Subject: right-hand robot hand for our test arms

We test household goods with robot arms: taps, bottles, switches, hand tools. Two-jaw grippers can't use things made for people, so we need a five-finger robot hand of human size, right-hand only, 200 a year.

It should have twenty joint axes, fifteen of them controlled independently. From the wrist face to the middle fingertip it may measure 220 mm at most, and the palm 105 mm across without the thumb. Mass: 1 kg at most. The arm's last joint starts right at the wrist face, so no part of the hand can sit behind it.

Each finger pad must press with 10 N and the thumb pad with 15 N, in any pose. The empty hand should close to a full fist within 4 s, and each finger should spread 10 degrees to either side. It moves about a quarter of the time, but may hold a grip for minutes. It must know its pose at power-on without a homing run, as it often stands among glassware, and it must feel touch at every tip. It works indoors, dry and at room temperature.

The arm offers a 20 mm spigot, 2 mm high, four M3 screws on a 30 mm circle and a 3 mm dowel on the same circle. It supplies 24 V at up to 4 A and CAN FD, through a four-pole M8 cord to IEC 61076-2-104 that comes up out of its face on the little-finger side.

Parts and labour should stay under 8,000 dollars a hand. The maker is a small precision machining shop. It can't spend more than 2,000 dollars on any one tool, and one fitter assembles everything.

**Design reasoning**

**What 10 N on a fingertip asks**

The middle finger settles the loads. Its segments measure 36.2 and 26.6 mm, and the pad's point of touch lies 17 mm beyond the last joint. So 10 N makes 10 x 79.8 = 0.80 N m at the knuckle and 0.44 N m at the middle joint. The tip joint follows the middle one through a link, which turns it half as fast on the straight finger and so adds about 0.08 N m there: 0.52 in all. On the thumb, 15 N at 80 mm makes 1.2 N m at its base.

**Fifteen drives in front of the wrist**

Nothing may sit behind the wrist face, so every motor goes into the palm or the thumb. Motors inside the fingers lose: a 26 mm motor and a 21 mm screw in line need 47 mm, and the longest segment has 36.

Three 10 mm motors abreast for each finger would take 4 x 30 = 120 mm, over the 105 allowed. I put two in front and one behind them, in a block 20.4 mm wide. The rear motor's tail ends 10.8 mm above the wrist face, over a 5 mm wrist plate. The drives therefore set the palm's length, and the hand comes to 200 mm.

**Rods and ball screws instead of tendons**

Tendons would route easily, but they stretch, and someone must tension them: 3,000 a year for one fitter. Rigid rods are set once.

A plain sliding screw would hold a grip without current. With a 5 degree lead angle and a friction of 0.15 it is about 36% efficient, where a ball screw with its piston reaches 76%. The rear drive gives 1.9 N mm x 36 x 0.8 x 0.76 x 2 pi / 1 mm = 261 N. With the sliding screw it would give 125 N, or 0.39 N m on the straight finger's 3.1 mm lever, and 0.52 is needed. The ball screw gives 0.79 after the spring's pull. The price is that nothing locks when the power goes.

A 64:1 gearhead would give more thrust but cost speed. At 36:1 the rear piston moves at 6.2 mm/s and covers its 19.5 mm in 3.1 s; at 64:1 it would take 5.6 s, over the 4 s allowed.

**A knuckle that bends and swings**

One motor for bending and one for swinging would leave 151 N x 5.3 mm = 0.80 N m for bending, with no margin unless the third drive helps. Instead two rods push the proximal segment side by side. Together they bend it with 1.60 N m; against each other they swing it with 151 x 8.6 mm = 1.30. Both motions share the two motors, so they can't have full torque at once.

The joint is a bronze cross yoke on hardened pins of 2 and 3 mm. If all three drives push at rated force, the knuckle pin carries 563 N on two lugs 3.15 mm wide, or 45 MPa. In a full fist, with the rear motor at its peak, it can be 714 N along the hand and 400 N across, together 818 N or 65 MPa, but only briefly. Ball bearings of this size don't bear that. Bronze is usually allowed about 40 MPa in motion, so the yoke's wear isn't shown: it has to be tested, and a thicker pin fitted if it is too fast.

The third drive turns a rocker on the knuckle axis, and a flat link runs on to the middle segment. The rear piston must follow the knuckle as well, hence its long stroke. A spring in each finger opens the middle joint, so the pins always bear on one side.

**The thumb's short segments**

The thumb's segments are 30 and 34 mm long, too short for motor and screw in line. I fold each drive: an 8 mm motor lies beside its screw, joined by a spur pair, in a case 25.4 mm long. One case serves opposition, base and middle joint. The base drive has 18:24 teeth, because it has the longest arm and stretches the boot most; it gives 232 N, the others 174 N.

The middle segment is bronze, though aluminium would be lighter. Its cheeks have a radius of 1.8 mm, and a 3 mm bush would leave 0.3 mm of wall, so the segment itself runs on the pins.

**Materials and processes at 200 a year**

The bought motors and screws weigh about 290 g of the 1 kg, so the finger segments, blocks, frame and wrist plate are 7075 aluminium, milled from block. Milling asks for round-ended slots and rounded inside corners. The aluminium also leads the motors' heat to the wrist. Pistons and rams are turned bronze; the rams slide in anodised bores, the pistons in plain aluminium, and the wear of both is to be tested.

Links and rocker plates are flat, so they can be laser-cut and only their holes reamed; milling them would cost more for the same function. An injection tool for either palm shell would break the 2,000 dollar limit, so the shells are printed in resin, 1.4 mm thick, and painted. Printing also allows the undercut channel that holds the thumb boot. Fingertip caps, thumb pad and collar come from small press moulds, and the boot is cast.

**Knowing the pose, feeling the touch**

Each piston and ram carries a magnet along a strip of Hall cells longer than its stroke, so the pose is known at power-on. Each tip has a force sensor under its rubber.

**Power and cables**

Five identical driver boards, one for each digit, run three motors each. At 1.2 A each they could ask for 6 A, so the main board shares out the 4 A. Flat cables cross the thumb's base and middle joints at the ends of their pins, and the fingertip sensors' cables run close to the axes. Finger joints stay open, as the air is dry; only the large opening at the thumb's root has a silicone boot.

**Bought parts**

Motors, ball screws, thrust bearings, rod ends and stroke sensors are smaller than catalogue sizes and are built to order. At 3,000 motors a year that is reasonable, but it ties the hand to those suppliers.

**Assembly and service**

The fitter mounts the thumb on the wrist plate and builds each finger with its drive block as a module. The four modules are screwed to the frame, and the frame is dowelled and screwed to the plate. Then come cables, shells, thumb covers and boot. A module comes off its dowel with two screws, once the boot's bond to the shells is cut and the shells, the frame and the boards behind it are off. Worn fingertip caps pull off, and the thumb pad peels off.

**Check against the brief**

The torques and limits below have yet to be set in the drivers and the controller, and the guard to be written into the manual. The hand isn't released before the limits are set, the torques for fist and thumb are tested and the manual demands the guard.

- Length 200 mm of 220, palm 94 mm of 105, nothing behind the wrist face: met.
- Mass: about 900 g estimated; to be weighed.
- Twenty axes, fifteen driven: met, with four axes and three drives in each of five digits.
- 10 N a finger: met on the straight finger (0.79 N m against 0.52), but not shown in the last degrees of a full fist. There the tip joint turns over twice as fast as the middle one, so 10 N asks up to 0.56 N m, while the rear drive's lever falls to 2.5 mm. With a friction of 0.15 I estimate that piston, balls and pins take 40% of the torque, as the rod leans 44 degrees. The rated 1.9 N mm would leave 261 x 2.5 x 0.6 = 0.39, less 0.01 for the spring, or 0.38 N m: a finger would hold 10 N but couldn't lift it. So there the drivers give the rear motors up to their peak of 3.0 N mm, or 412 N: 412 x 2.5 x 0.6 = 0.62, less 0.01, or 0.61 N m. That is under a tenth to spare, on an estimated friction. The friction, the motors' heat and the rear bore's thin wall have to be tested with it; if the torque falls short, the rocker needs a longer lever.
- 15 N on the thumb: met by calculation on the straight thumb (232 x 8.1 = 1.88, less 0.27, or 1.61 N m), but not shown with the base joint fully bent. There its lever falls to 6.3 mm, and the rated torque would just miss: 232 x 6.3 = 1.46, less 0.27 for the boot, or 1.19 N m against 1.20. So there the drivers give the base motor a tenth more than its rated 0.87 N mm, well under its peak of 1.4: 232 x 1.1 x 6.3 = 1.61, less 0.27, or 1.34 N m. Friction in two pins takes about 0.08 of that, which leaves only 5% over. Friction and heat have to be tested too, and the motor given more if it needs it.
- Fist in 4 s: met, 3.1 s by calculation without load.
- Spread of 10 degrees: the joint has 15, but a finger moving alone meets its neighbour at about 7 (10 mm of gap at 82 mm). Missed alone, met when the neighbour moves too. The controller swings the neighbour 4 degrees aside, which leaves over 1 mm between them; is that acceptable to the buyer?
- Duty and long grips: the motors are rated for moving a quarter of the time, and friction should let a quarter of the rated current hold a grip, with windings kept under 85 C. To be tested.
- Pose at power-on and touch: provided at every drive and tip; to be tested.
- Wrist, plug and supply: met. A 20 mm recess, 2.5 mm deep, takes the spigot; four M3 threads and a 3 mm dowel hole lie on the 30 mm circle, and the four-pole M8 socket on the little-finger side. The motors are rated at 38 W together, and the cord brings 96.
- 8,000 dollars: not costed. Printed shells, laser-cut links, and the repeated finger modules, drive cases and driver boards serve it. Before release it has to be costed, as has each mould against its 2,000 dollars. One fitter has about a working day for each hand, which is to be tried.

Known weak spots: without power the grip lets go. A falling tool or glass can hurt someone, so the manual lets the hand run only behind a guard that keeps people away from whatever it may drop. The rear bore's back wall, 1.1 mm thick, is thin for a fist's side force, which reaches up to 400 N at the rear motor's peak. Its stress must be worked out before release, and the wall thickened if that is too high. With much opposition and a bent base the thumb meets the palm, so the controller keeps it off.

design.py (build123d, millimetres) builds the pieces and their assembly, and ends with product, the parts list, where each made piece names the folder of its shop programs. Its other words: bodies: what moves as one, the first standing still; joins: how the copies of a body hold; joints: a tree, each at 0 in the pose drawn; loops: pins that close a linkage; couples: gears, screws, belts and cables; springs: their two ends; cables: drawn only; order: each copy with the way it comes from, and how far; show: about six seconds of the product at work; stands: false if it is held, hung or bolted down; mounted: what a wall, door or bench holds; slings: cloth or cord fast to two bodies; bends: pressed aside as the other moves; yearly: how many are made in a year; spec: the ratings, loads, sizes and flows of such a product; drives: what moves each axis; tools: tool points with their payload. Part 1 of 4:

FILE: design.py
"""Five-finger ball-screw robot hand, right: 20 axes, 15 drives."""

import functools
import math

from build123d import *


# The palm faces -y and the thumb stands at +x. In a finger, z runs along it from the knuckle and +y is its back.
# Places in the side view are (y, z); their angles count from +y toward +z, the way a joint bends.

# ---------------------------------------------------------------- pivots
PIN_D = 2.0
PIN_PRESS = 1.98  # reamed hole that grips a pin
PIN_RUN = 2.03  # reamed hole that turns on a pin
BUSH_D, BUSH_L = 3.0, 2.0  # solid bronze bushes, as ball bearings of this size don't bear the rods' force
EYE_R = 1.9
LINK_T, LINK_WAIST, LINK_R = 2.0, 1.15, 1.6
SLOT_W = 2.6
SIDE_PLAY = 0.05
LEAD_IN, EDGE = 0.3, 0.15
GLUE_GAP = 0.05

# ---------------------------------------------------------------- fingers, from the little one to the index
KNUCKLE_Z = 111.0
FINGER_X = (-33.1, -11.4, 11.4, 33.1)
FINGER_FAN = (-1.7, -0.85, 0.85, 1.7)
PROXIMAL_L, PROXIMAL_SHORT_L = 36.2, 30.5
MIDDLE_SHORT_L, MIDDLE_L, MIDDLE_LONG_L = 17.6, 22.0, 26.6
PROXIMALS = (PROXIMAL_SHORT_L, PROXIMAL_L, PROXIMAL_L, PROXIMAL_L)
MIDDLES = (MIDDLE_SHORT_L, MIDDLE_L, MIDDLE_LONG_L, MIDDLE_L)
KNUCKLE_Y, MIDDLE_Y, TIP_Y = -4.3, -2.6, -3.2  # the three bending axes lie toward the palm
SWING_Z, SWING_PIN_D, SWING_PIN_L = -7.0, 3.0, 6.8  # side-swing axis
SWING_RANGE, BEND_RANGE, TIP_RANGES = 15, 90, (90, 96, 100, 96)
FORK_W, TONGUE_W = 6.6, 6.5
WINDOW_W, WINDOW_TOP, WINDOW_R = 11.8, 9.6, 4.6
ROCKER_POCKET, LINK_POCKET = (9.0, 7.4), (8.0, 15.0)  # back and top of the rooms for the rocker and the foot of its link
PASSAGE_W, PASSAGE_Y = 6.6, (-5.7, 7.55)  # way of the drive link and the return spring
CHEEK_R, CHEEK_GAP = 4.2, 0.3
SEAM_SAG, SEAM_BACK = (MIDDLE_Y + 6.3, 3.6, 3.0), (12, 4.8)  # behind the cheek the seam sags round this centre and radius, and rises again
FORK_FACET = ((-4.4, 3.9), (-10, -9.5))  # bevel on the palm side of the cheeks
KEEL_PLAN, KEEL_BACK, KEEL_CROSSING, KEEL_RUN_OUT = ((2.0, -1.5), (4.6, 20.0)), 11.2, (10.05, 9.5), 6.3  # the flat wedge on the back, which sinks into it in two tails
NOTCH_DEPTH, TIP_NOTCH_FRONT, TIP_NOTCH_BACK, TIP_NOTCH_R = 10.7, 5.5, 7.8, 2.4
SLOT_SHORT_OF_TIP = 7.8
RECESS_R, RECESS_X = 2.3, 5.0
TIP_RECESS_X, TIP_RECESS_D, CAP_D, CAP_T = 4.5, 4.0, 3.8, 1.7  # recess a little small, for a wall round it
PLATE_R, PLATE_T = 2.1, 2.0
SCOOP_DEPTH, BEVEL, TRIM_ROUND = 0.5, 0.3, 0.5  # a bright bevel runs round each window and notch; side plates and pin caps have round edges
BACK_SLOT_TOP, CORE_NOTCH = 2.6, (4.2, 3.4, 6.7)  # the notch in the back of the tip: width, floor and top
KNUCKLE_LEVER, BALL_BOSS_R, BALL_SCREW_X, BALL_BOSS_FOOT = (7.5, -45), 2.6, 8.4, (4.6, 7.4)  # length and angle, as for all levers below
ROCKER_IN, ROCKER_OUT = (8.6, -37), (11.0, -13)
MIDDLE_LEVER, TONGUE_HEEL = (7.8, -35), (1.6, -4.8, 2.2)
# A spring opens each middle joint, so that its pins always bear on one side and the fingertip has no play
SPRING_LEVER, SPRING_PIN_D, SPRING_PIN_HOLE, SPRING_PIN_L = (3.2, -33), 1.5, 1.48, 6.0
SPRING_COIL, SHORT_SPRING_COIL, SPRING_LEG = (0.5, 4.4, 12.5), (0.5, 4.4, 6.8), 9.6  # wire, outside and fitted length of the coils
# Its lower hook lies in the groove of a bar, in a notch in the window's roof; there it is hooked and unhooked with the finger whole
SPRING_BAR, BAR_D, BAR_L, BAR_GROOVE, BAR_NOTCH = (-3.1, 10.4), 2.5, 8.0, 0.7, 3.7
TIP_LEVER = (3.8, -60)
TIP_ANCHOR = (-1.6, -4.9)  # from the middle joint
TIP_LINK_BENDS = ((4.8, 1.6), (10.0, -0.4))  # along the link, and off its line: it passes round both pivots
ROCKER_T = 1.0
# (z, half width, front, back, fullness in front, fullness behind)
PROXIMAL_ROWS = [(-9, 7.9, -8.5, 10.3, 3.2, 2.4), (0, 7.9, -8.5, 10.3, 3.2, 2.4), (10, 7.7, -8.3, 10.0, 2.6, 2.4)]
PROXIMAL_TOP_ROWS = [(-11, 7.2, -7.4, 8.0, 2.6, 2.4), (5, 7.1, -7.1, 7.2, 2.7, 2.4)]  # z from the middle joint
MIDDLE_ROWS = [(-8, 7.2, -7.3, 7.7, 2.6, 2.4), (5, 7.1, -7.1, 7.2, 2.6, 2.4)]
MIDDLE_TOP_ROW = (5, 6.2, -7.0, 5.8, 2.8, 2.4)  # z from the tip joint
CAP_Z = 7.0
CAP_ROWS = [(CAP_Z, 6.5, -8.0, 5.5, 2.3, 2.4), (12, 6.6, -8.1, 5.5, 2.3, 2.4), (17, 6.4, -7.1, 5.3, 2.3, 2.4), (21, 5.8, -5.1, 5.0, 2.3, 2.4), (24, 4.8, -2.6, 4.6, 2.2, 2.3), (25.6, 3.3, -0.4, 3.9, 2.1, 2.1), (26.2, 1.2, 1.1, 2.8, 2, 2)]
RIB_FROM, RIB_PITCH, RIB_COUNT, RIB_GROOVE, RIB_DEPTH = 11.6, 0.85, 17, 0.35, 0.25
POST_W, POST_Y, POST_TOP, POST_R, POST_NOTCH = 6.4, (-3.5, 2.5), 19.0, 1.0, (3.5, 10.5, 1.6)  # the cap snaps into the notch, and pulls off when worn
SENSOR_W, SENSOR_L, SENSOR_T, LEAD_HOLE_D, LEAD_HOLE_Y = 4.4, 9.0, 0.3, 2.6, -4.9  # the hole passes the 2.5 wide contact end of the sensor's flex
LEAD_GUIDE, GUIDE_PIN_L, GUIDE_NOSE_R = (-7.1, -2.2), 8.0, 1.5  # the flex passes between this pin and the knuckle's, and stays inside the yoke in every pose

# ---------------------------------------------------------------- finger drives, all under the shell
BALL_D, BALL_W, BALL_NECK, ROD_EYE_R, ROD_EYE_T, ROD_SHANK = 3.6, 3.2, 2.5, 2.6, 1.6, 8.0
BALL_COLLAR, BALL_SPIGOT, BALL_SINK, BALL_SEAT = (3.8, 0.1, 0.3), (3.2, 1.6), 0.4, 3.18  # a knuckle ball's spigot is pressed into the finger's wall, and takes the rod's thrust
ROD_D, ROD_SETBACK, ROD_TILT = 3.0, 4.5, 35
KNUCKLE_ROD_L, ROCKER_ROD_L, ROD_THREAD = 17.0, 24.1, 4.5
BALL_X = WINDOW_W / 2 - BALL_W / 2
DRIVE_X, DRIVE_Y = 5.1, 8.9
DRIVES = ((-DRIVE_X, 0), (DRIVE_X, 0), (0, DRIVE_Y))  # two for the knuckle, one for the middle joint
MOTOR_D, MOTOR_L, MOTOR_NOSE, MOTOR_THREAD, FINE_PITCH = 10.0, 26.0, 2.6, 6.0, 0.5
PILOT_STEP, PILOT_L, PILOT_PLAY = 0.5, 0.6, 0.02  # under its thread each motor's nose has a pilot, which centres it
LONG_MOTOR_L, GEARHEAD_L, ENCODER_L, REAR_DROP = 32.0, 9.4, 2.0, 10.5  # the rear motor is the long one, and lies lower for its longer stroke
ENCODER_FLATS = {10: 7.0, 8: 5.5}  # by the motor's diameter
SCREW_D, JOURNAL_D, SCREW_LEAD, SCREW_L, LONG_SCREW_L, SCREW_COLLAR = 4.0, 3.0, 1.0, 21.1, 26.5, (4.6, 0.6)
NUT_D, NUT_L, SPIGOT_D, SPIGOT_L, SPIGOT_ROOM = 7.8, 6.5, 6.0, 3.5, 0.8  # the nut fills the bore, and screws into its piston up to a shoulder
PISTON_BORE, PISTON_D, PISTON_EYE, LONG_PISTON_EYE, PISTON_NOSE = 8.0, 7.95, 17.3, 22.4, 2.3
PISTON_HOLLOW, PISTON_CHAMFER, PISTON_SLOT = 4.4, 0.8, 5.3
# A magnet in each piston and ram runs along a strip of Hall cells that is longer than its stroke: so the pose is known as soon as the power is on
MAGNET_D, MAGNET_T, MAGNET_SEAT = 2.0, 0.5, 0.7
FRONT_MAGNET, REAR_MAGNET = (5.0, -90), (15.0, 120)  # under the piston's eye, and round its axis
STRIP_W, STRIP_T, STRIP_L, LONG_STRIP_L, STRIP_SEAT_W = 2.0, 0.7, 16.0, 23.0, 2.6
STROKE_SEATS = ((-5.6, -4.7, -22.0), (5.6, -4.7, -22.0), (-3.0, 13.2, -34.0))  # the middle of each strip's floor; the rear one lies below the loaded part of its wall
STRIPS = (STRIP_L, STRIP_L, LONG_STRIP_L)
THRUST_W, THRUST_RING, THRUST_FLANGE = 4.0, 4.9, (9.0, 0.6)  # the bearing lies in the piston's bore; its flange centres the motor plate, which clamps it
THRUST_NIP, THRUST_EDGE, SPACER_EDGE = 0.1, 0.1, 0.05  # the plate stands on the three flanges, short of the block, so that its screws squeeze them all; the shoulders' edges are only broken
LOCK_NUT_L, LOCK_NUT_FLATS = 2.5, 4.5
TANG_W, TANG_L, TANG_PLAY = 0.8, 1.4, 0.1
BLOCK_FOOT, BLOCK_STEP, BLOCK_TOP, REAR_TOP = -51.4, -31.5, -9.8, -6.5
THRUST_FOOT = BLOCK_FOOT - THRUST_FLANGE[1]
THRUST_TOP, PLATE_TOP = THRUST_FOOT + THRUST_W, BLOCK_FOOT - THRUST_NIP
MOTOR_FACE, PROP_H, GAP_PAD = -57.7, 8.0, (5.0, 13.0)  # the plate's rib props the driver board behind its motor sockets, through an insulating pad
BLOCK_R, BLOCK_CORNER_R, BLOCK_HOLLOW_R = 5.1, 2.5, 3.1
FRONT_HOLLOW, BACK_HOLLOW = (7.3, -7.95), (9.7, 6.85)
REAR_HALF, REAR_CORNER_R, COLLAR_FRONT = 6.5, 4.0, (5.2, 1.0)  # the rear bore's walls are thick at the sides: they take the rod's side force
BLOCK_BACK = DRIVE_Y + BLOCK_R
RIB_W, POST_FRONT, POST_BACK, SWING_POST_R = 8.0, -7.1, -3.3, 3.2
STAND_OFF, STAND_OFF_R = 0.4, 2.4  # every board lies on bosses, clear of the metal
RIB_FRONT = POST_FRONT + STAND_OFF
KEYWAY_W, KEYWAY_FOOT, REAR_KEYWAY, PUNCH_HOLE = 2.1, -25.0, (-30.0, -8.1), (-28.5, 1.6)  # the rear bore has one keyway, closed at the top, and opposite it a hole for a pin punch
CHANNEL_W, CHANNEL_FOOT, CHANNEL_MOUTH = 4.6, -21.5, (6.2, 5.4, -11.5)  # the rear rod's way; its mouth is wider, for the side swing
PLATE_SCREWS = ((-7.5, 10.5), (7.5, 10.5), (0, -4.8))
BLOCK_SCREW_X, BLOCK_SCREW_Z, BLOCK_DOWEL_Z = 7.4, (-43.0, -34.0), -38.5
PLATE_THREADS, M2_THREAD, BOARD_THREAD, DOWEL_DEPTH = (4.4, 4.4, 6.4), 5.1, 3.7, 3.1  # depths of blind holes
YOKE_EAR_T, YOKE_LUG_R, YOKE_EAR_R, YOKE_FLOOR = 1.45, 2.6, 2.5, -4.2
YOKE_GAP = BALL_W / 2 + ROCKER_T + 2 * SIDE_PLAY
YOKE_HALF = WINDOW_W / 2 - SIDE_PLAY

# ---------------------------------------------------------------- boards
BOARD_T = 1.0
DRIVER_HALF, DRIVER_FOOT, DRIVER_SHOULDER, DRIVER_TONGUE = 7.5, -27.0, 22.0, (4.0, 31.0)
DRIVER_HOLES, DRIVER_Z = (2.0, 27.5), -41.5
MOTOR_SOCKET, BUS_SOCKET, SENSOR_SOCKET, SOCKET_H = -23.4, 16.4, 21.0, 1.0  # along the driver board
MOTOR_SOCKET_X = (-4.8, 4.8, 0.0)  # across it: each motor has a socket of its own
MAIN_SIZE, MAIN_HOLES = (30.0, 46.0), [(x, y) for x in (-10.0, 10.0) for y in (-20.0, 20.0)]
MAIN_SOCKETS, POWER_SOCKET = ((4.2, 14.0), (0.0, 19.5), (-4.2, 14.0), (4.2, 8.5), (-9.5, 8.5)), (0.0, -14.0)  # four fingers and the thumb; the wrist
MAIN_AT, THUMB_DRIVER_AT = (-11.0, 45.0), (12.5, 46.0)  # x and z, on the back of the frame

# ---------------------------------------------------------------- thumb: X along its hinges, +Y its back, Z along it
THUMB_ROOT, THUMB_TILT, THUMB_LEAN = (26.4, -11.8, 23.2), 31, 25
BASE_L, THUMB_MIDDLE_L = 30.0, 34.0
THUMB_TIP_Z = BASE_L + THUMB_MIDDLE_L
THUMB_Y = -5.8  # its three bending axes lie toward the pad
OPPOSE_AT, OPPOSE_RANGE = (23.5, -9.3), (-24, 46)
BASE_RANGE, THUMB_MIDDLE_RANGE, THUMB_TIP_RANGE = (-26, 34), (0, 90), (0, 85)
# each joint has two cheeks far apart, because ram and link act off its middle
BEAM_T, BEAM_X, BASE_BEAM_X = 3.0, -0.6, -1.3
LEVER_T, EAR_T, THUMB_LINK_T, CHEEK_T, BASE_CHEEK_T = 2.4, 1.5, 1.5, 1.8, 2.0
THUMB_CHEEK_R, THUMB_TONGUE_R, BASE_CHEEK_R, HEAD_R, FORK_FLOOR = 1.8, 2.0, 2.8, 2.6, 4.3
BASE_LEVER, THUMB_TIP_LEVER, OPPOSE_LEVER = (8.0, 5), (8.6, -37), (8.5, 110)
THUMB_ANCHOR, THUMB_LINK_LEVER = (4.7, 211), (4.9, -55)
# A spring from the base segment's beam to a tail on the middle segment opens the joint, and takes the play out of link and ram
THUMB_SPRING_LEVER, THUMB_TAIL_R, THUMB_SPRING_FOOT, STUD_SEATS = (2.6, -30), 1.35, (-4.8, 10.2), (3.7, 5.6)
THUMB_COIL, THUMB_SPRING_LEG, STUD_L, STUD_HEAD, STUD_NECK = (0.6, 4.0, 11.9), 4.4, 3.0, (2.6, 0.6), 1.2
# folded drive, three in the thumb: Z along its screw from the gear end
GEAR_MODULE, GEAR_W, GEAR_HUB_D, GEAR_BACKLASH = 0.4, 1.4, 4.0, 0.04
EVEN_PAIR, BASE_PAIR = (21, 21), (18, 24)  # teeth of pinion and gear; the base drive is geared down, as it has the longest arm and stretches the boot most
HOOD_WALL, HOOD_GAP, HOOD_ROUND, HOOD_SKIRT, HOOD_WAIST_R = 0.6, 0.2, 0.9, (-1.0, 4.2), 1.5  # the boot slides over a cover on the base drive's gears
SHAFT_FLAT, BOND_PLAY = 0.75, 0.03
SMALL_MOTOR_D, SMALL_MOTOR_L, SMALL_MOTOR_THREAD, SMALL_MOTOR_FACE, SMALL_MOTOR_ANGLE = 8.0, 21.0, 5.0, 4.8, 174
SMALL_GEARHEAD_L, SMALL_MOTOR_NOSE, SMALL_THRUST_W = 8.8, 2.2, 3.0
CASE_BEARING_D, CASE_LIP_D, RAM_BORE, RAM_D = 7.0, 5.8, 7.2, 7.15  # the bore is closed all round, as it takes the ram's side force
CASE_FROM, CASE_SHOULDER, CASE_TO, CASE_R, CASE_GAP, CASE_NOTCH = 1.7, 2.4, 27.1, 4.8, 4.15, 25.1
CASE_STEP, CASE_BARREL_R = 15.6, 4.5
SHORT_SCREW_D, SHORT_SCREW_L, SHORT_NUT_L, SHORT_SPIGOT_D = 3.0, 18.2, 5.5, 5.0
RAM_EYE, RAM_SLOT, RAM_HOLLOW, RAM_MAGNET_Z = 14.6, 8.0, 3.4, 1.8
CASE_SENSOR = (4.3, CASE_TO - STRIP_L / 2)  # Y and Z of the stroke sensor's seat, on the case's back
CASE_LUG = (-6.8, 6.6)
BASE_LUG, THUMB_MIDDLE_LUG = (-4.2, 24.5), (-5.7, 8.8)
BEAM_FRONT, BEAM_BACK, RAIL_BACK, RAIL_STEP = -8.4, -4.6, -2.7, 8.6  # the rail is thicker below the step, against a push on the side of the thumb
CASE_RELIEF = (1.0, -5.3, 17.0, 28.0)  # from X and Y on, between two Z
LOW_BRIDGE, BACK_BRIDGE, FRONT_BRIDGE = (-5.8, 4.4, 6.6), (-4.4, 12.2, 15.6), (-6.5, 22.0)  # Y of the face toward the link, and Z; three bridges tie the rail to the beam
SPINE_BACK, SPINE_RUN_OUT = -3.6, 3.0
MIDDLE_TONGUE, WIDE_FORK_X = (THUMB_Y - 0.1, BASE_L, 2.2), 3.4  # the middle joint's tongue is stouter and wider than the tip's
TENON_X, TENON_Y, TENON_Z, COVER_PLAY = (-7.0, 6.4), (-7.3, -6.0), (12.0, 19.0), 0.15  # the sleeve slides down over two tenons
CLIP_W, CLIP_T, CLIP_Z, CLIP_ROOT, CLIP_BARB, CLIP_GROOVE = 3.0, 1.0, 13.5, (23.0, 26.0), 0.75, 2.6  # and clips into a groove
OPPOSE_Z, OPPOSE_LUG = 13.0, (-3.0, -9.0)
HUB_R, HUB_FLAT, HUB_NOTCH, HUB_TOP, SHAFT_D, SHAFT_GRIP, SHAFT_HEAD_D, SHAFT_HEAD = 3.9, 3.4, 2.4, 18.6, 5.0, 7.5, 7.0, 0.7
SHAFT_JOURNAL = 5.6  # the swing frame is pressed on down to the journal's shoulder, which sets its end play
# covers: (z, half width, front, back, fullness in front, fullness behind)
COVER_WALL = 0.8
SLEEVE_ROWS = [(-7, 13.1, -13.1, 13.1, 2, 2.1), (8, 12.1, -12.1, 11.9, 2, 2.1), (18, 11.2, -11.2, 10.8, 2, 2.1), (29, 10.3, -10.3, 9.7, 2, 2.1), (42, 10.0, -10.4, 9.0, 2, 2.1)]  # z from the middle joint
SLEEVE_FOOT, SLEEVE_FLANGE = (3.0, -0.62, -0.16), (0.9, 1.0)  # slanted: height on the axis, rise along X, rise along Y; the flange keeps the boot on
SLEEVE_GUARD = (-2.5, 1.6, 4.0)  # front, foot and corner radius: under the boot the wall runs on down, and keeps it off the middle drive's gears
SLEEVE_TOP = ((-14, 28.6), (1, 29.6), (14, 20.6))  # side view
COLLAR_BAND = ((-14, 26.6), (0, 29.9), (9, 31.2), (9, 32.5), (-14, 35.2))
SHIELD_Z, SHIELD_SIZE, SHIELD_CREASE = 32.0, (14.0, 15.0), (0.4, 0.25)  # on the back of the collar, over the tip joint
TIP_SEAT, POST_FOOT_R, TIP_POST = 3.3, 1.6, (3.6, -5.2, 0.0, 21.3)  # the post: half width, front, back, top
THUMB_SENSOR_TOP, SENSOR_STEP, TIP_SCREW, PLUNGER_PLAY, THUMB_LEAD_X = 21.0, (-4.8, 11.5), (-7.1, 7.8), 0.3, 2.0  # sensor and screw lie under the pad
THUMB_TIP_ROWS = [(TIP_SEAT, 9.9, -9.9, 8.6, 2.2, 2.2), (9, 10.0, -10.2, 7.8, 2.2, 2.2), (16, 9.7, -9.5, 6.9, 2.2, 2.2), (22, 8.5, -7.3, 6.2, 2.2, 2.2), (26, 6.4, -4.0, 5.5, 2.1, 2.1), (28.3, 3.8, -1.0, 4.5, 2, 2), (29, 1.3, 1.0, 3.0, 2, 2)]
TIP_HEEL = ((0, TIP_SEAT), (10, 7.6))  # its foot rises toward the back
PAD_EDGE = (-4.6, 0.17)  # the pad lies in front of a slanted plane: Y at the tip joint, and its rise along Z
PAD_T, PAD_GRID, PAD_GROOVE, PAD_DEPTH = 1.2, 1.5, 0.3, 0.25  # a coarse grid, whose ribs a mould can have

# ---------------------------------------------------------------- palm
WALL, SEAM_Y, SEAM_GAP = 1.4, -2.0, 0.05
SEAM_JOG = ((SEAM_Y, 20.5), (-12, 27), (-12, 65), (SEAM_Y, 71.5))  # the seam turns to meet the thumb's opening squarely
# (z, little-finger side, thumb side, depth of the little finger's ball, of the hollow, of the thumb's ball, of the back, knuckle ridges, squareness, squareness behind the thumb)
PALM_ROWS = [
    (0, -38.2, 34.8, 17.0, 12.8, 18.8, 17.0, 0, 5.0, 5.0),
    (10, -39.5, 37.6, 17.9, 13.2, 21.4, 19.3, 0, 5.0, 5.2),
    (25, -42.9, 43.9, 19.5, 13.8, 26.6, 21.6, 0, 5.0, 6.0),
    (40, -45.9, 45.4, 20.0, 14.0, 27.2, 22.0, 0, 5.2, 7.6),
    (55, -47.5, 45.9, 19.4, 14.0, 25.2, 21.7, 0, 5.6, 9.6),
    (72, -47.9, 46.0, 16.6, 13.3, 18.6, 21.1, 0.1, 6.2, 11.0),
    (88, -47.2, 45.4, 13.2, 12.5, 13.8, 19.6, 0.9, 6.8, 11.5),
    (101, -46.1, 44.9, 12.2, 12.0, 12.4, 17.5, 1.9, 7.8, 12.5),
    (117, -44.6, 44.7, 11.4, 11.4, 11.6, 14.0, 2.6, 10.0, 14.0),
]
HOLLOW_X, BALL_SPANS, RIDGE_PITCH, FRONT_VALLEY = 1.0, (23.0, 18.0), 22.4, 0.2  # the valleys between the knuckles show faintly in front too
RIM_FRONT, RIM_BACK, RIM_RISE = 108.5, 113.8, (-2, 12)
FRONT_SCALLOP, BACK_SCALLOP, RIM_ROUND = (1.0, 42.0, 4.0), (0.9, 12.0, 8.0), 0.7  # depth, radius and blend: the rim dips in front of each finger, and behind between them
PAD_X, PAD_Z, PAD_SIZE, PAD_R, PAD_H = (-33.4, -11.6, 10.4, 31.0), 98.6, (12.2, 14.2), 2.4, 0.9
# the thumb's opening is cut by a cone from a point inside the palm; its section (across, up) lies OPENING_REACH along the heading
OPENING_APEX, OPENING_HEADING, OPENING_REACH = (8, 12, 47), -50, 40
OPENING = [(13.4, 28.5), (1, 32), (-11.4, 28), (-21.2, 19), (-27.0, 6.5), (-26.9, -6), (-23.6, -19.4), (-14.4, -29.4), (1.5, -31), (13.5, -27), (22, -17), (26, -5), (26, 8), (22.5, 20)]
# The boot is of skin silicone, 10 Shore A, which bears 1000% and stretches by 200% at most with the thumb. A bead round its foot is bonded with RTV silicone, on a primer,
# into a channel under the shells' edge, behind a throat half as wide; its mouth is turned in, and tied to the sleeve with a cord, above the flange. All of this is hidden under its skin
BOOT_WALL, BOOT_CUFF, CUFF_WALL, BOOT_GRIP, CORD_D, BOOT_MOUTH_TURN = 0.65, 1.9, 0.5, 0.2, 0.6, 185
BOOT_BEAD = ((1.2, 0.6), (1.2, 1.35), (2.7, 1.35), (2.7, 0.05))  # from the shell's inner edge: along its wall, and off it
BOOT_CHANNEL = ((2.85, -0.7), (2.85, 1.45), (1.05, 1.45), (1.05, 0.65), (0.4, 0.65), (0.4, 1.5), (1.0, 2.1), (3.0, 2.1), (3.5, 1.6), (3.5, -0.7))
BOOT_MOUTH, BOOT_SWELL = 3.0, (-0.2, 0.9, 0.3)  # over the sleeve's foot; on the thumb's axis, and the change along its X and Y
# frame and wrist, inside the shell
FRAME_T, FRAME_RIB_X, FRAME_RIB_W, FRAME_FRONT, FRAME_TOP, FOOT_FLANGE, CABLE_WAY_TOP = 2.5, 20.4, 8.0, 5.3, 80.5, (11.8, 10.4), 19.4
RAIL_X, RAIL_STEPS = (27.4, 31.4), ((17.2, 24.0, 80.5), (18.5, 37.0, 72.0))  # stiffen the frame behind the blocks: y of each step, and its z
PALM_POSTS, PALM_POST_R, PALM_POST_Z = ((-21.3, -5.4), (0, -5.2)), 2.3, (62.0, 72.0)  # hand the grip on from the palm shell to the blocks
TAB_X, TAB_Y, TAB_Z, TAB_T, BRIDGE_W, BRIDGE_EYE_R = 22.1, 7.5, 100.0, 2.0, 2.8, 2.2  # the palm shell's eyes pass between the fingers' bosses
WRIST_T, WRIST_PLAY = 5.0, 0.2
WRIST_CENTRE, WRIST_PCD, WRIST_PILOT, WRIST_DOWEL = (0, 1.0), 30.0, (20.0, 2.5), 3.0  # 4 x M3 on a 30 circle, 20 H7 recess
PEDESTAL_R, PEDESTAL_TOP, OPPOSE_BUSH_D, OPPOSE_FLANGE = 5.2, 8.2, 7.6, (9.0, 0.6)  # a plain bush, as ball bearings this close together don't bear the thumb's leverage
LUG_POST_WING = (3.5, -0.9, 1.0)  # widens the post of the opposition drive: x and y from its pin, and radius
# M8 circular connector, IEC 61076-2-104: its M8 x 1 thread stands free in a well, which takes the cord's coupling nut
SOCKET_AT, SOCKET_THREAD, SOCKET_PITCH, SOCKET_WELL, SOCKET_BOSS = (-25.0, -3.0), 10.0, 0.75, (13.0, 6.5), (8.0, 9.5)
FRONT_BOSSES, BACK_BOSSES, BOSS_R, BOSS_H = ((-15.5, -11.5), (15.2, -12.3)), ((-31.0, 7.0), (28.0, 7.0)), 3.0, 5.0
FOOT_SCREWS, FOOT_THREAD = [(side * x, y) for side in (-1, 1) for x, y in ((14.6, 7.9), (20.6, 11.3))], 5.8  # in two rows, against the fingers' leverage
FOOT_DOWELS, FOOT_DOWEL_DEPTH = ((-22.2, 7.0), (22.2, 7.0)), 4.1

# ---------------------------------------------------------------- ratings
FINGERS = ("little", "ring", "middle", "index")
KEY_PROUD, FLEX_T, WIRE_D = 0.9, 0.3, 1.1
KNUCKLE_STROKE, REAR_STROKE = (-1.2, 11.8), (-0.3, 19.2)
OPPOSE_STROKE, BASE_STROKE, THUMB_MIDDLE_STROKE = (-3.6, 6.6), (-3.9, 4.5), (0, 11.5)
# Each motor: rated and peak torque in N mm, its gearhead's ratio, and its winding's ohms. It gives the rated torque while it moves, for a quarter of the time.
# The friction of gearhead, screw and pins helps to hold, so a grip is kept with a quarter of that current, and under 0.15 W of heat in a motor.
FRONT_MOTOR, REAR_MOTOR, THUMB_MOTOR = (1.1, 1.8, 36, 16), (1.9, 3.0, 36, 8.6), (0.87, 1.4, 64, 15)
FINGER_MOTORS = (FRONT_MOTOR, FRONT_MOTOR, REAR_MOTOR)
GEARHEADS = {36: 0.8, 64: 0.73}  # ratio and efficiency
SCREW_EFFICIENCY, FOLDED_EFFICIENCY = 0.76, 0.68  # with the piston's friction; with the ram's and the spur pair's
# Each joint as drawn: the lever in mm that its drive's thrust has on it, the most that its return spring and the boot take in N m, and its speed without load in degrees a second.
FINGER_DRIVES = {"swing": (2 * BALL_X, 0, 145), "knuckle": (2 * 5.3, 0, 80), "middle": (3.1, 0.02, 115)}
THUMB_DRIVES = {"opposition": (8.0, 0.09, 55), "base": (8.1, 0.27, 41), "middle": (8.3, 0.14, 60)}
FINGER_TOUCH, THUMB_TOUCH, FINGER_KG, THUMB_KG = (0, -7.0, 17), (0, -9.0, 16), 1.0, 1.5


# ================================================================ sketches and features that many pieces use
X, Y, Z = (1, 0, 0), (0, 1, 0), (0, 0, 1)
UP = (Align.CENTER, Align.CENTER, Align.MIN)
DOWN = (Align.CENTER, Align.CENTER, Align.MAX)


def polar(length, angle, about=(0, 0)):
    return about[0] + length * math.cos(math.radians(angle)), about[1] + length * math.sin(math.radians(angle))


def belt(*wheels):
    """The face inside a belt laid anticlockwise round wheels (u, v, radius): radius 0 is a corner, a negative one a hollow."""
    runs = []
    for (u0, v0, r0), (u1, v1, r1) in zip(wheels, wheels[1:] + wheels[:1]):
        out = math.degrees(math.atan2(v1 - v0, u1 - u0) - math.acos((r0 - r1) / math.hypot(u1 - u0, v1 - v0)))
        runs.append((polar(r0, out, (u0, v0)), polar(r1, out, (u1, v1)), out))
    edges = []
    for (u, v, r), (_, come, before), (leave, reach, after) in zip(wheels, runs[-1:] + runs[:-1], runs):
        wrap = (after - before) % 360 if r > 0 else -((before - after) % 360)
        if r and math.dist(come, leave) > 1e-6:
            edges.append(Edge.make_three_point_arc(come, polar(r, before + wrap / 2, (u, v)), leave))
        edges.append(Edge.make_line(leave, reach))
    return Face(Wire(edges))


def mirrored(*wheels):
    """The same, round the wheels of the right half and their mirror images."""
    return belt(*wheels, *[(-u, v, r) for u, v, r in wheels[::-1]])


def corners(*points):
    return Face(Wire.make_polygon(points))


def oblong(u0, u1, v0, v1):
    return corners((u0, v0), (u1, v0), (u1, v1), (u0, v1))


def rounded_box(u0, u1, v0, v1, r):
    return belt((u0 + r, v0 + r, r), (u1 - r, v0 + r, r), (u1 - r, v1 - r, r), (u0 + r, v1 - r, r))


def disc(u, v, r):
    return Pos(u, v) * Face(Wire.make_circle(r))


def across(face, x0, x1, mode=Mode.ADD):
    """Extrudes a side view (y, z) from x0 to x1."""
    extrude(Plane.YZ.offset(x0) * face, x1 - x0, dir=X, mode=mode)


def through(face, y0, y1, mode=Mode.ADD):
    """Extrudes a front view (x, z) from y0 to y1."""
    extrude(Plane.XZ.offset(-y0) * face, y1 - y0, dir=Y, mode=mode)


def along(face, z0, z1, mode=Mode.ADD):
    """Extrudes a plan (x, y) from z0 to z1."""
    extrude(Plane.XY.offset(z0) * face, z1 - z0, dir=Z, mode=mode)


def turned(*profile, at=Plane.XY, mode=Mode.ADD):
    """Revolves a profile of (diameter, z) about the z axis of a plane."""
    revolve(at.location * (Plane.XZ * corners(*[(d / 2, z) for d, z in profile])), Axis(at.origin, at.z_dir), mode=mode)


def hole(at, way, d, depth, lead=0.0):
    """A flat-bottomed hole from a point, with a lead-in chamfer."""
    mouth = [(d + 2 * lead, 0), (d, lead)] if lead else [(d, 0)]
    turned((0, 0), *mouth, (d, depth), (0, depth), at=Plane(at, z_dir=way), mode=Mode.SUBTRACT)


def tapped(at, way, d, depth):
    """A blind tapped hole, with the drilled run-out under its thread."""
    core = d - PITCH[d]
    turned((0, 0), (d, 0), (d, depth), (core, depth), (core, depth + 2 * PITCH[d]), (0, depth + 2 * PITCH[d] + 0.3 * core), at=Plane(at, z_dir=way), mode=Mode.SUBTRACT)


def countersunk(at, way, d, depth):
    """A clearance hole for a countersunk screw whose head ends at a point; the metal over the head is cleared too."""
    head = CLEAR[d] + 2 * SINK[d]
    turned((0, -1), (head, -1), (head, 0), (CLEAR[d], SINK[d]), (CLEAR[d], depth), (0, depth), at=Plane(at, z_dir=way), mode=Mode.SUBTRACT)


def hexagon(flats):
    return corners(*[polar(flats / math.sqrt(3), 60 * k) for k in range(6)])


SINK = {2: 1.14, 3: 1.76}
PITCH = {1.6: 0.35, 2: 0.4, 2.5: 0.45, 3: 0.5}
CLEAR = {1.6: 1.8, 2: 2.2, 2.5: 2.7, 3: 3.2}


def pin_hole(place, d, reach=12):
    hole((-reach, *place), X, d, 2 * reach)


def smooth(rows, count):
    """Rows at even steps, on curves that pass through the given ones and never overshoot them."""
    steps = [math.hypot(b[0] - a[0], max(abs(v - u) for u, v in zip(a[1:4], b[1:4]))) for a, b in zip(rows, rows[1:])]
    rates = [[(v - u) / h for u, v in zip(a, b)] for a, b, h in zip(rows, rows[1:], steps)]
    slopes = [rates[0], *([2 * p * q / (p + q) if p * q > 0 else 0 for p, q in zip(a, b)] for a, b in zip(rates, rates[1:])), rates[-1]]
    out = []
    for i in range(count):
        s, k = i * sum(steps) / (count - 1), 0
        while k < len(steps) - 1 and s > steps[k]:
            s, k = s - steps[k], k + 1
        t, h = s / steps[k], steps[k]
        out.append([(1 + 2 * t) * (1 - t) ** 2 * a + t * (1 - t) ** 2 * h * p + t * t * (3 - 2 * t) * b + t * t * (t - 1) * h * q for a, b, p, q in zip(rows[k], rows[k + 1], slopes[k], slopes[k + 1])])
    return out


def ring(points):
    return Wire([Edge.make_spline(points, periodic=True, parameters=list(range(len(points) + 1)))])


def oval(z, half, front, back, full_front, full_back, count=20):
    """A limb's section at z; fullness 2 is an ellipse, 3 is nearly square-shouldered."""
    points = []
    for k in range(count):
        c, s = polar(1, 90 + 360 * k / count)
        n = full_back if s > 0 else full_front
        r = (abs(c) ** n + abs(s) ** n) ** (-1 / n)
        points.append((half * r * c, (front + back) / 2 + (back - front) / 2 * r * s, z))
    return ring(points)


def limb(rows, count=8):
    return Solid.make_loft([oval(*row) for row in smooth(rows, count)])


def inside(rows, wall):
    """The rows of a domed limb's room: the wall is taken square to its outline, and the room is open below."""
    out = []
    for before, row, after in zip(rows[:1] + rows[:-1], rows, rows[1:] + rows[-1:]):
        rise, draw = after[0] - before[0], before[1] - after[1]
        side, drop = wall * rise / math.hypot(rise, draw), wall * max(draw, 0) / math.hypot(rise, draw)
        out.append((row[0] - drop, row[1] - side, row[2] + side, row[3] - side, *row[4:]))
    return [(out[0][0] - 0.5, *out[0][1:]), *out[1:]]


def scoops(half, z, length):
    """The shallow waist on each side of a finger segment."""
    radius = (length**2 / 4 + SCOOP_DEPTH**2) / (2 * SCOOP_DEPTH)
    for side in (-1, 1):
        through(disc(side * (half - SCOOP_DEPTH + radius), z, radius), -12, 12, Mode.SUBTRACT)


def mouths(body):
    """The edges where windows and notches break through a limb's skin."""
    skin = body.faces().sort_by(SortBy.AREA)[-1]
    foot, top = skin.bounding_box().min.Z, skin.bounding_box().max.Z
    return [edge for edge in skin.edges() if foot + BEVEL < edge.center().Z < top - BEVEL and max(abs((edge @ k).X) for k in (0, 1)) > BEVEL]


def flat_link(length, thickness, bends=()):
    """A link with an eye at 0 and at length, cranked through bends."""
    nodes = [(0, 0), *bends, (length, 0)]
    turns = [(b[0] - a[0]) * (c[1] - b[1]) - (b[1] - a[1]) * (c[0] - b[0]) for a, b, c in zip(nodes, nodes[1:], nodes[2:])]
    neck = math.sqrt((EYE_R + LINK_R) ** 2 - (LINK_WAIST + LINK_R) ** 2)

    def flank(side):
        """Wheels along one edge: a fillet at each eye, and one at each bend."""
        wheels = []
        for eye, toward, way in ((nodes[0], nodes[1], 1), (nodes[-1], nodes[-2], -1)):
            angle = math.degrees(math.atan2(toward[1] - eye[1], toward[0] - eye[0]))
            wheels.append((*polar(LINK_WAIST + LINK_R, angle + 90 * side * way, polar(neck + 0.05, angle, eye)), -LINK_R))
        crooks = [(u, v - side * LINK_R, LINK_R + LINK_WAIST) if turn * side < 0 else (u, v + side * (LINK_R + LINK_WAIST), -LINK_R) for (u, v), turn in zip(bends, turns)]
        return [wheels[0], *crooks, wheels[1]]

    with BuildPart() as link:
        along(belt((0, 0, EYE_R), *flank(-1), (length, 0, EYE_R), *flank(1)[::-1]), 0, thickness)
        for eye in (0, length):
            hole((eye, 0, 0), Z, PIN_RUN, thickness)
    return link.part


# ================================================================ finger
KNUCKLE = (KNUCKLE_Y, 0)
KNUCKLE_BALL = polar(*KNUCKLE_LEVER, KNUCKLE)
ROCKER_BALL, ROCKER_PIN = polar(*ROCKER_IN, KNUCKLE), polar(*ROCKER_OUT, KNUCKLE)
DRIVE_PIN, SPRING_PIN = polar(*MIDDLE_LEVER, (MIDDLE_Y, 0)), polar(*SPRING_LEVER, (MIDDLE_Y, 0))
ANCHOR = (MIDDLE_Y + TIP_ANCHOR[0], TIP_ANCHOR[1])
TIP_PIN = polar(*TIP_LEVER, (TIP_Y, 0))


def raised(place, z):
    return place[0], place[1] + z


def seam(z, gap=0.0):
    """Wheels of the seam over the middle joint at z, from the back to the cheek."""
    y, rise, r = SEAM_SAG
    return (*raised(SEAM_BACK, z + gap), 0), (y, z + rise, gap - r), (MIDDLE_Y, z, CHEEK_R + gap)


def keel(length):
    """The wedge on the back of a proximal segment."""
    (foot_half, foot), (top_half, top) = KEEL_PLAN
    y, z = KEEL_CROSSING
    fall = (y - KEEL_RUN_OUT) / (length + PROXIMAL_TOP_ROWS[0][0] - z)
    with BuildPart() as wedge:
        across(corners((5, foot), (KEEL_BACK, foot), (KEEL_BACK, z - (KEEL_BACK - y) / fall), (y - fall * (top - z), top), (5, top)), -top_half, top_half)
        through(corners((-foot_half, foot), (foot_half, foot), (top_half, top), (-top_half, top)), 4, 12, Mode.INTERSECT)
    return wedge.part


def proximal(length):
    pivot, anchor = (MIDDLE_Y, length), raised(ANCHOR, length)
    notch_foot = length - NOTCH_DEPTH
    with BuildPart() as body:
        add(limb(PROXIMAL_ROWS + [(z + length, *row) for z, *row in PROXIMAL_TOP_ROWS]))
        through(rounded_box(-WINDOW_W / 2, WINDOW_W / 2, -15, WINDOW_TOP, WINDOW_R), -10, 3, Mode.SUBTRACT)
        through(belt((0, notch_foot + FORK_W / 2, FORK_W / 2), (0, length + 10, FORK_W / 2)), -12, 12, Mode.SUBTRACT)
        chamfer(mouths(body), BEVEL)
        add(keel(length))
        boss = ((2 * BALL_BOSS_FOOT[0], BALL_BOSS_FOOT[1]), (2 * BALL_BOSS_R + 0.2, BALL_SCREW_X))
        for side in (-1, 1):  # the wall is thicker round each rod's ball
            turned((0, boss[0][1]), *boss, (0, boss[1][1]), at=Plane((0, *KNUCKLE_BALL), z_dir=(side, 0, 0)))
        across(belt((-10, 1.5, 0), (*KNUCKLE, 2.8), (-4.4, -5.9, -2.5), (*KNUCKLE_BALL, BALL_BOSS_R), (5.0, -2.8, -1.3), (12, KEEL_PLAN[0][1] + 0.1, 0), *seam(length), (-10, length - 5.5, 0)), -9, 9, Mode.INTERSECT)
        across(corners(*[raised(place, length) for place in FORK_FACET], (-10, length + 5)), -9, 9, Mode.SUBTRACT)
        scoops(7.4, (notch_foot + 11) / 2, notch_foot - 7)
        along(rounded_box(-WINDOW_W / 2, WINDOW_W / 2, -2.5, ROCKER_POCKET[0], 5), -10, ROCKER_POCKET[1], Mode.SUBTRACT)
        along(rounded_box(-PASSAGE_W / 2, PASSAGE_W / 2, -1, LINK_POCKET[0], 3.1), -10, LINK_POCKET[1], Mode.SUBTRACT)
        along(belt((0, PASSAGE_Y[0] + PASSAGE_W / 2, PASSAGE_W / 2 - 0.1), (0, PASSAGE_Y[1] - PASSAGE_W / 2, PASSAGE_W / 2 - 0.1)), -10, length, Mode.SUBTRACT)
        along(belt(*[(side * BAR_NOTCH, SPRING_BAR[0], SLOT_W / 2) for side in (-1, 1)]), 0, SPRING_BAR[1] + BAR_D / 2, Mode.SUBTRACT)
        for x0, x1 in ((-9, -RECESS_X), (RECESS_X, 9)):
            across(belt((*anchor, RECESS_R), (*pivot, RECESS_R)), x0, x1, Mode.SUBTRACT)
        for place in (KNUCKLE, pivot, anchor):
            pin_hole(place, PIN_PRESS)
        pin_hole(KNUCKLE_BALL, BALL_SEAT)
        for side in (-1, 1):
            countersunk((side * BALL_SCREW_X, *KNUCKLE_BALL), (-side, 0, 0), 2, 3)  # a screw draws each ball in up to its collar
    return body.part


def make_proximal_segment():
    return proximal(PROXIMAL_L)


def make_short_proximal_segment():
    return proximal(PROXIMAL_SHORT_L)


def middle(length):
    pivot, clear = (TIP_Y, length), CHEEK_R + CHEEK_GAP
    shoulder = corners((-9, 0), (9, 0), (9, length + 2.2), (TIP_Y + 1.5, length + 3.8), (-9, length - 0.8)) - belt((-10, -8, 0), (SEAM_BACK[0], -8, 0), *seam(0, CHEEK_GAP), (-10, clear, 0))
    with BuildPart() as skin:
        add(limb(MIDDLE_ROWS + [(MIDDLE_TOP_ROW[0] + length, *MIDDLE_TOP_ROW[1:])], 5))
        through(rounded_box(-FORK_W / 2, FORK_W / 2, length - TIP_NOTCH_FRONT, length + 10, TIP_NOTCH_R), -9, 0, Mode.SUBTRACT)
        through(rounded_box(-FORK_W / 2, FORK_W / 2, length - TIP_NOTCH_BACK, length + 10, 3), TIP_Y - 1, 9, Mode.SUBTRACT)
        chamfer(mouths(skin), BEVEL)
    with BuildPart() as body:
        across(shoulder, -9, 9)
        across(belt((MIDDLE_Y, 0, 3.2), TONGUE_HEEL, (9, -7, 0), (9, 6, 0), (-9, 6, 0), (-9, clear, 0), (MIDDLE_Y - 4.3, clear - 1.6, -1.6)), -TONGUE_W / 2, TONGUE_W / 2)
        add(skin.part, mode=Mode.INTERSECT)
        scoops(6.8, length / 2 + 0.5, length - 8)
        through(belt((0, -12, SLOT_W / 2), (0, length - SLOT_SHORT_OF_TIP - SLOT_W / 2, SLOT_W / 2)), -9, 1, Mode.SUBTRACT)
        through(oblong(-SLOT_W / 2, SLOT_W / 2, -12, BACK_SLOT_TOP), 0, 9, Mode.SUBTRACT)
        along(belt((0, -4.1, 2.1), (0, -1.1, 2.1)), length - SLOT_SHORT_OF_TIP - 3, length, Mode.SUBTRACT)  # way of the tip link
        for side in (-1, 1):
            hole((side * TIP_RECESS_X, *pivot), (side, 0, 0), TIP_RECESS_D, 4)
        pin_hole((MIDDLE_Y, 0), BUSH_D)
        pin_hole(DRIVE_PIN, PIN_PRESS)
        pin_hole(SPRING_PIN, SPRING_PIN_HOLE)
        pin_hole(pivot, PIN_PRESS)
    return body.part


def make_short_middle_segment():
    return middle(MIDDLE_SHORT_L)


def make_middle_segment():
    return middle(MIDDLE_L)


def make_long_middle_segment():
    return middle(MIDDLE_LONG_L)


def make_tip_core():
    (front, back), (notch_w, notch_floor, notch_top) = CAP_ROWS[0][2:4], CORE_NOTCH
    with BuildPart() as core:
        across(belt((TIP_Y, 0, 2.9), (*TIP_PIN, 2.0), (back + 1, 2.0, 0), (back + 1, CAP_Z, 0), (front - 1, CAP_Z, 0), (front - 1, 5.5, 0)), -TONGUE_W / 2, TONGUE_W / 2)
        along(rounded_box(-TONGUE_W / 2, TONGUE_W / 2, front, back, TIP_NOTCH_R), -7, CAP_Z, Mode.INTERSECT)
        along(rounded_box(-POST_W / 2, POST_W / 2, *POST_Y, POST_R), CAP_Z, POST_TOP)
        across(disc(*POST_NOTCH), -POST_W, POST_W, Mode.SUBTRACT)
        through(belt((0, -9, SLOT_W / 2), (0, 3.4, SLOT_W / 2)), TIP_Y, 9, Mode.SUBTRACT)
        through(belt((0, -9, SLOT_W / 2), (0, 2.0, SLOT_W / 2)), -9, 0, Mode.SUBTRACT)
        through(belt((0, -9, notch_w / 2), (0, notch_top - notch_w / 2, notch_w / 2)), notch_floor, 9, Mode.SUBTRACT)
        hole((0, LEAD_HOLE_Y, CAP_Z), (0, 0, -1), LEAD_HOLE_D, CAP_Z - 2)  # once the sensor's flex is through, a bead of silicone holds it here
        pin_hole((TIP_Y, 0), BUSH_D)
        pin_hole(TIP_PIN, PIN_PRESS)
    return core.part


def cap_socket():
    """The room in the cap for the core's post and its sensor."""
    with BuildPart() as socket:
        along(rounded_box(-POST_W / 2, POST_W / 2, POST_Y[0] - SENSOR_T, POST_Y[1], POST_R), CAP_Z - 1, POST_TOP)
        along(disc(0, POST_Y[0] - 0.2, 1.1), CAP_Z - 1, POST_TOP - SENSOR_L)
        across(disc(*POST_NOTCH), -POST_W, POST_W, Mode.SUBTRACT)
    return socket.part

@functools.cache
def cap_body():
    rows = smooth(CAP_ROWS, 200)
    with BuildPart() as body:
        add(limb(CAP_ROWS, 14))
        for k in range(RIB_COUNT):
            z = RIB_FROM + k * RIB_PITCH
            _, half, front, back, *full = min(rows, key=lambda row: abs(row[0] - z - RIB_GROOVE))
            end = front + (back - front) * (0.25 + 0.4 * k / RIB_COUNT)  # the ribs reach further round toward the top
            groove = corners((-9, -10), (9, -10), (9, end), (-9, end)) - Face(oval(0, half - RIB_DEPTH, front + RIB_DEPTH, back, *full))
            along(groove, z, z + RIB_GROOVE, Mode.SUBTRACT)
    return body.part


def make_tip_cap():
    with BuildPart() as cap:
        add(cap_body())
        add(cap_socket(), mode=Mode.SUBTRACT)
    return cap.part


def make_tip_sensor():
    with BuildPart() as sensor:
        Box(SENSOR_W, SENSOR_T, SENSOR_L, align=(Align.CENTER, Align.MAX, Align.MAX))
    return sensor.part


def drive_link(length):
    return flat_link(math.dist(ROCKER_PIN, raised(DRIVE_PIN, length)), LINK_T)


def make_drive_link():
    return drive_link(PROXIMAL_L)


def make_short_drive_link():
    return drive_link(PROXIMAL_SHORT_L)


def tip_link(length):
    return flat_link(math.dist(ANCHOR, raised(TIP_PIN, length)), LINK_T, TIP_LINK_BENDS)


def make_short_tip_link():
    return tip_link(MIDDLE_SHORT_L)


def make_tip_link():
    return tip_link(MIDDLE_L)


def make_long_tip_link():
    return tip_link(MIDDLE_LONG_L)


def make_rocker_plate():
    ball, pin = polar(*ROCKER_IN), polar(*ROCKER_OUT)
    with BuildPart() as plate:
        along(belt((0, 0, 2.1), (*polar(4.4, ROCKER_IN[1] - 40), -1.5), (*ball, EYE_R), (*pin, EYE_R)), 0, ROCKER_T)
        for place, d in (((0, 0), PIN_RUN), (ball, PIN_PRESS), (pin, PIN_PRESS)):
            hole((*place, 0), Z, d, ROCKER_T)
    return plate.part


def make_side_plate():
    with BuildPart() as plate:
        along(belt((0, 0, PLATE_R), (*TIP_ANCHOR, PLATE_R)), 0, PLATE_T)
        fillet(plate.edges().filter_by(Plane.XY), TRIM_ROUND)
        for place in ((0, 0), TIP_ANCHOR):
            hole((*place, 0), Z, PIN_PRESS, PLATE_T)
    return plate.part


def sleeve(outside, bore, length, edge=EDGE):
    with BuildPart() as piece:
        turned((bore, 0), (outside - 2 * edge, 0), (outside, edge), (outside, length - edge), (outside - 2 * edge, length), (bore, length))
    return piece.part


SPACER_D, SPACER_L = 3.0, (FORK_W - LINK_T) / 2 - 2 * SIDE_PLAY


def make_pin_cap():
    with BuildPart() as cap:
        turned((0, 0), (CAP_D - 2 * EDGE, 0), (CAP_D, EDGE), (CAP_D, CAP_T), (0, CAP_T))
        fillet(cap.edges().group_by(Axis.Z)[-1], TRIM_ROUND)
        hole((0, 0, 0), Z, PIN_PRESS, CAP_T)
    return cap.part


def make_link_spacer():
    return sleeve(SPACER_D, PIN_RUN, SPACER_L)


def make_spring_bar():
    with BuildPart() as bar:
        add(sleeve(BAR_D, 0, BAR_L))
        along(disc(0, 0, BAR_D) - disc(0, 0, SPRING_PIN_D / 2), (BAR_L - BAR_GROOVE) / 2, (BAR_L + BAR_GROOVE) / 2, Mode.SUBTRACT)
    return bar.part


def make_knuckle_rod():
    return sleeve(ROD_D, 2, KNUCKLE_ROD_L - 2 * ROD_SETBACK)


def make_rocker_rod():
    length = ROCKER_ROD_L - 2 * ROD_SETBACK
    with BuildPart() as rod:
        add(sleeve(ROD_D, 0, length))
        for z, way in ((0, 1), (length, -1)):
            tapped((0, 0, z), (0, 0, way), 2, ROD_THREAD)
    return rod.part


YOKE_FRONT, YOKE_BACK = POST_FRONT - SIDE_PLAY - YOKE_EAR_T, POST_BACK + SIDE_PLAY + YOKE_EAR_T
YOKE_WAIST = SWING_Z + SWING_POST_R + 0.3


def make_knuckle_yoke():
    with BuildPart() as yoke:
        across(belt((YOKE_FRONT, -12, 0), (YOKE_BACK, -12, 0), (YOKE_BACK, -3.5, 0), (*KNUCKLE, YOKE_LUG_R), (*LEAD_GUIDE, GUIDE_NOSE_R)), -YOKE_HALF, YOKE_HALF)
        through(belt((0, SWING_Z, YOKE_EAR_R), (YOKE_HALF + 1, -3.6, 0), (YOKE_HALF + 1, 4, 0), (-YOKE_HALF - 1, 4, 0), (-YOKE_HALF - 1, -3.6, 0)), -10, 0, Mode.INTERSECT)
        through(rounded_box(-YOKE_GAP, YOKE_GAP, YOKE_FLOOR, 8, 1.3), -10, 0, Mode.SUBTRACT)
        along(corners((-8, POST_FRONT - SIDE_PLAY), (8, POST_FRONT - SIDE_PLAY), (8, POST_BACK + SIDE_PLAY), (-8, POST_BACK + SIDE_PLAY)), -14, YOKE_WAIST, Mode.SUBTRACT)
        along(corners((-4, YOKE_FRONT), (4, YOKE_FRONT), (8, YOKE_FRONT + 3.4), (8, 0), (-8, 0), (-8, YOKE_FRONT + 3.4)), -14, 4, Mode.INTERSECT)
        pin_hole(KNUCKLE, PIN_RUN)
        pin_hole(LEAD_GUIDE, SPRING_PIN_HOLE)
        hole((0, -10, SWING_Z), Y, SWING_PIN_D + PIN_RUN - PIN_D, 10)
    return yoke.part


# ================================================================ finger drive
BORE_TOPS = (BLOCK_TOP, BLOCK_TOP, REAR_TOP)
REAR_CORNER = (REAR_HALF - REAR_CORNER_R, BLOCK_BACK - REAR_CORNER_R, REAR_CORNER_R)


def block_plan(lower):
    """The block's outline round its three bores and the rib in front; its lower part is square behind, for the screws."""
    rear = DRIVE_X + BLOCK_R - BLOCK_CORNER_R, BLOCK_BACK - BLOCK_CORNER_R, BLOCK_CORNER_R
    return mirrored((RIB_W / 2, RIB_FRONT, 0), (*FRONT_HOLLOW, -BLOCK_HOLLOW_R), (DRIVE_X, 0, BLOCK_R), *([rear] if lower else [(*BACK_HOLLOW, -BLOCK_HOLLOW_R), REAR_CORNER]))


def make_drive_block():
    with BuildPart() as block:
        along(block_plan(True), BLOCK_FOOT, BLOCK_STEP)
        along(block_plan(False), BLOCK_STEP, BLOCK_TOP)
        along(mirrored((REAR_HALF - COLLAR_FRONT[1], sum(COLLAR_FRONT), COLLAR_FRONT[1]), REAR_CORNER), BLOCK_TOP, REAR_TOP)
        through(belt((0, SWING_Z, SWING_POST_R), (-RIB_W / 2, BLOCK_TOP, 0), (RIB_W / 2, BLOCK_TOP, 0)), RIB_FRONT, POST_BACK)
        through(belt((0, SWING_Z, SWING_POST_R), (0, DRIVER_Z + DRIVER_HOLES[1], STAND_OFF_R)), POST_FRONT, RIB_FRONT)
        through(disc(0, DRIVER_Z + DRIVER_HOLES[0], STAND_OFF_R), POST_FRONT, RIB_FRONT)
        for (x, y, z), length in zip(STROKE_SEATS, STRIPS):
            through(belt((x, z - length / 2, STRIP_SEAT_W / 2), (x, z + length / 2, STRIP_SEAT_W / 2)), *sorted((y, 2 * y)), Mode.SUBTRACT)
        along(belt((0, 2.9, CHANNEL_W / 2), (0, DRIVE_Y, CHANNEL_W / 2)), CHANNEL_FOOT, REAR_TOP, Mode.SUBTRACT)
        along(belt((0, CHANNEL_MOUTH[1], CHANNEL_MOUTH[0] / 2), (0, DRIVE_Y, CHANNEL_MOUTH[0] / 2)), CHANNEL_MOUTH[2], REAR_TOP, Mode.SUBTRACT)
        for x, y in DRIVES[:2]:
            hole((x, y, BLOCK_TOP), Z, PISTON_BORE + 2 * LEAD_IN + 0.1, 8)
            hole((x, y, BLOCK_FOOT), Z, PISTON_BORE, 1, THRUST_EDGE)
        for (x, y), top in zip(DRIVES, BORE_TOPS):
            hole((x, y, top), (0, 0, -1), PISTON_BORE, top - BLOCK_FOOT, LEAD_IN)
        for x0, x1, y, foot, top in ((-12, -DRIVE_X, 0, KEYWAY_FOOT, 0), (DRIVE_X, 12, 0, KEYWAY_FOOT, 0), (0, 12, DRIVE_Y, *REAR_KEYWAY)):  # keyways: the piston pins run in them
            across(belt((y, foot + KEYWAY_W / 2, KEYWAY_W / 2), (y, top - KEYWAY_W / 2, KEYWAY_W / 2)), x0, x1, Mode.SUBTRACT)
        hole((-REAR_HALF, DRIVE_Y, PUNCH_HOLE[0]), X, PUNCH_HOLE[1], REAR_HALF)
        hole((0, POST_FRONT, SWING_Z), Y, SWING_PIN_D + PIN_PRESS - PIN_D, POST_BACK - POST_FRONT)
        for (x, y), depth in zip(PLATE_SCREWS, PLATE_THREADS):
            tapped((x, y, BLOCK_FOOT), Z, 2, depth)
        for side in (-1, 1):
            for z in BLOCK_SCREW_Z:
                tapped((side * BLOCK_SCREW_X, BLOCK_BACK, z), (0, -1, 0), 2, M2_THREAD)
            hole((side * BLOCK_SCREW_X, BLOCK_BACK, BLOCK_DOWEL_Z), (0, -1, 0), PIN_PRESS, DOWEL_DEPTH)
        for z in DRIVER_HOLES:
            tapped((0, POST_FRONT, DRIVER_Z + z), Y, 2, BOARD_THREAD)
    return block.part


DROPS = (0, 0, REAR_DROP)


def motor_seat(at, way, thread, depth):
    """The tapped hole for a motor's nose, and the bore for its pilot."""
    hole(at, way, thread, depth)
    hole(at, way, thread + PILOT_STEP, PILOT_L + 0.1)
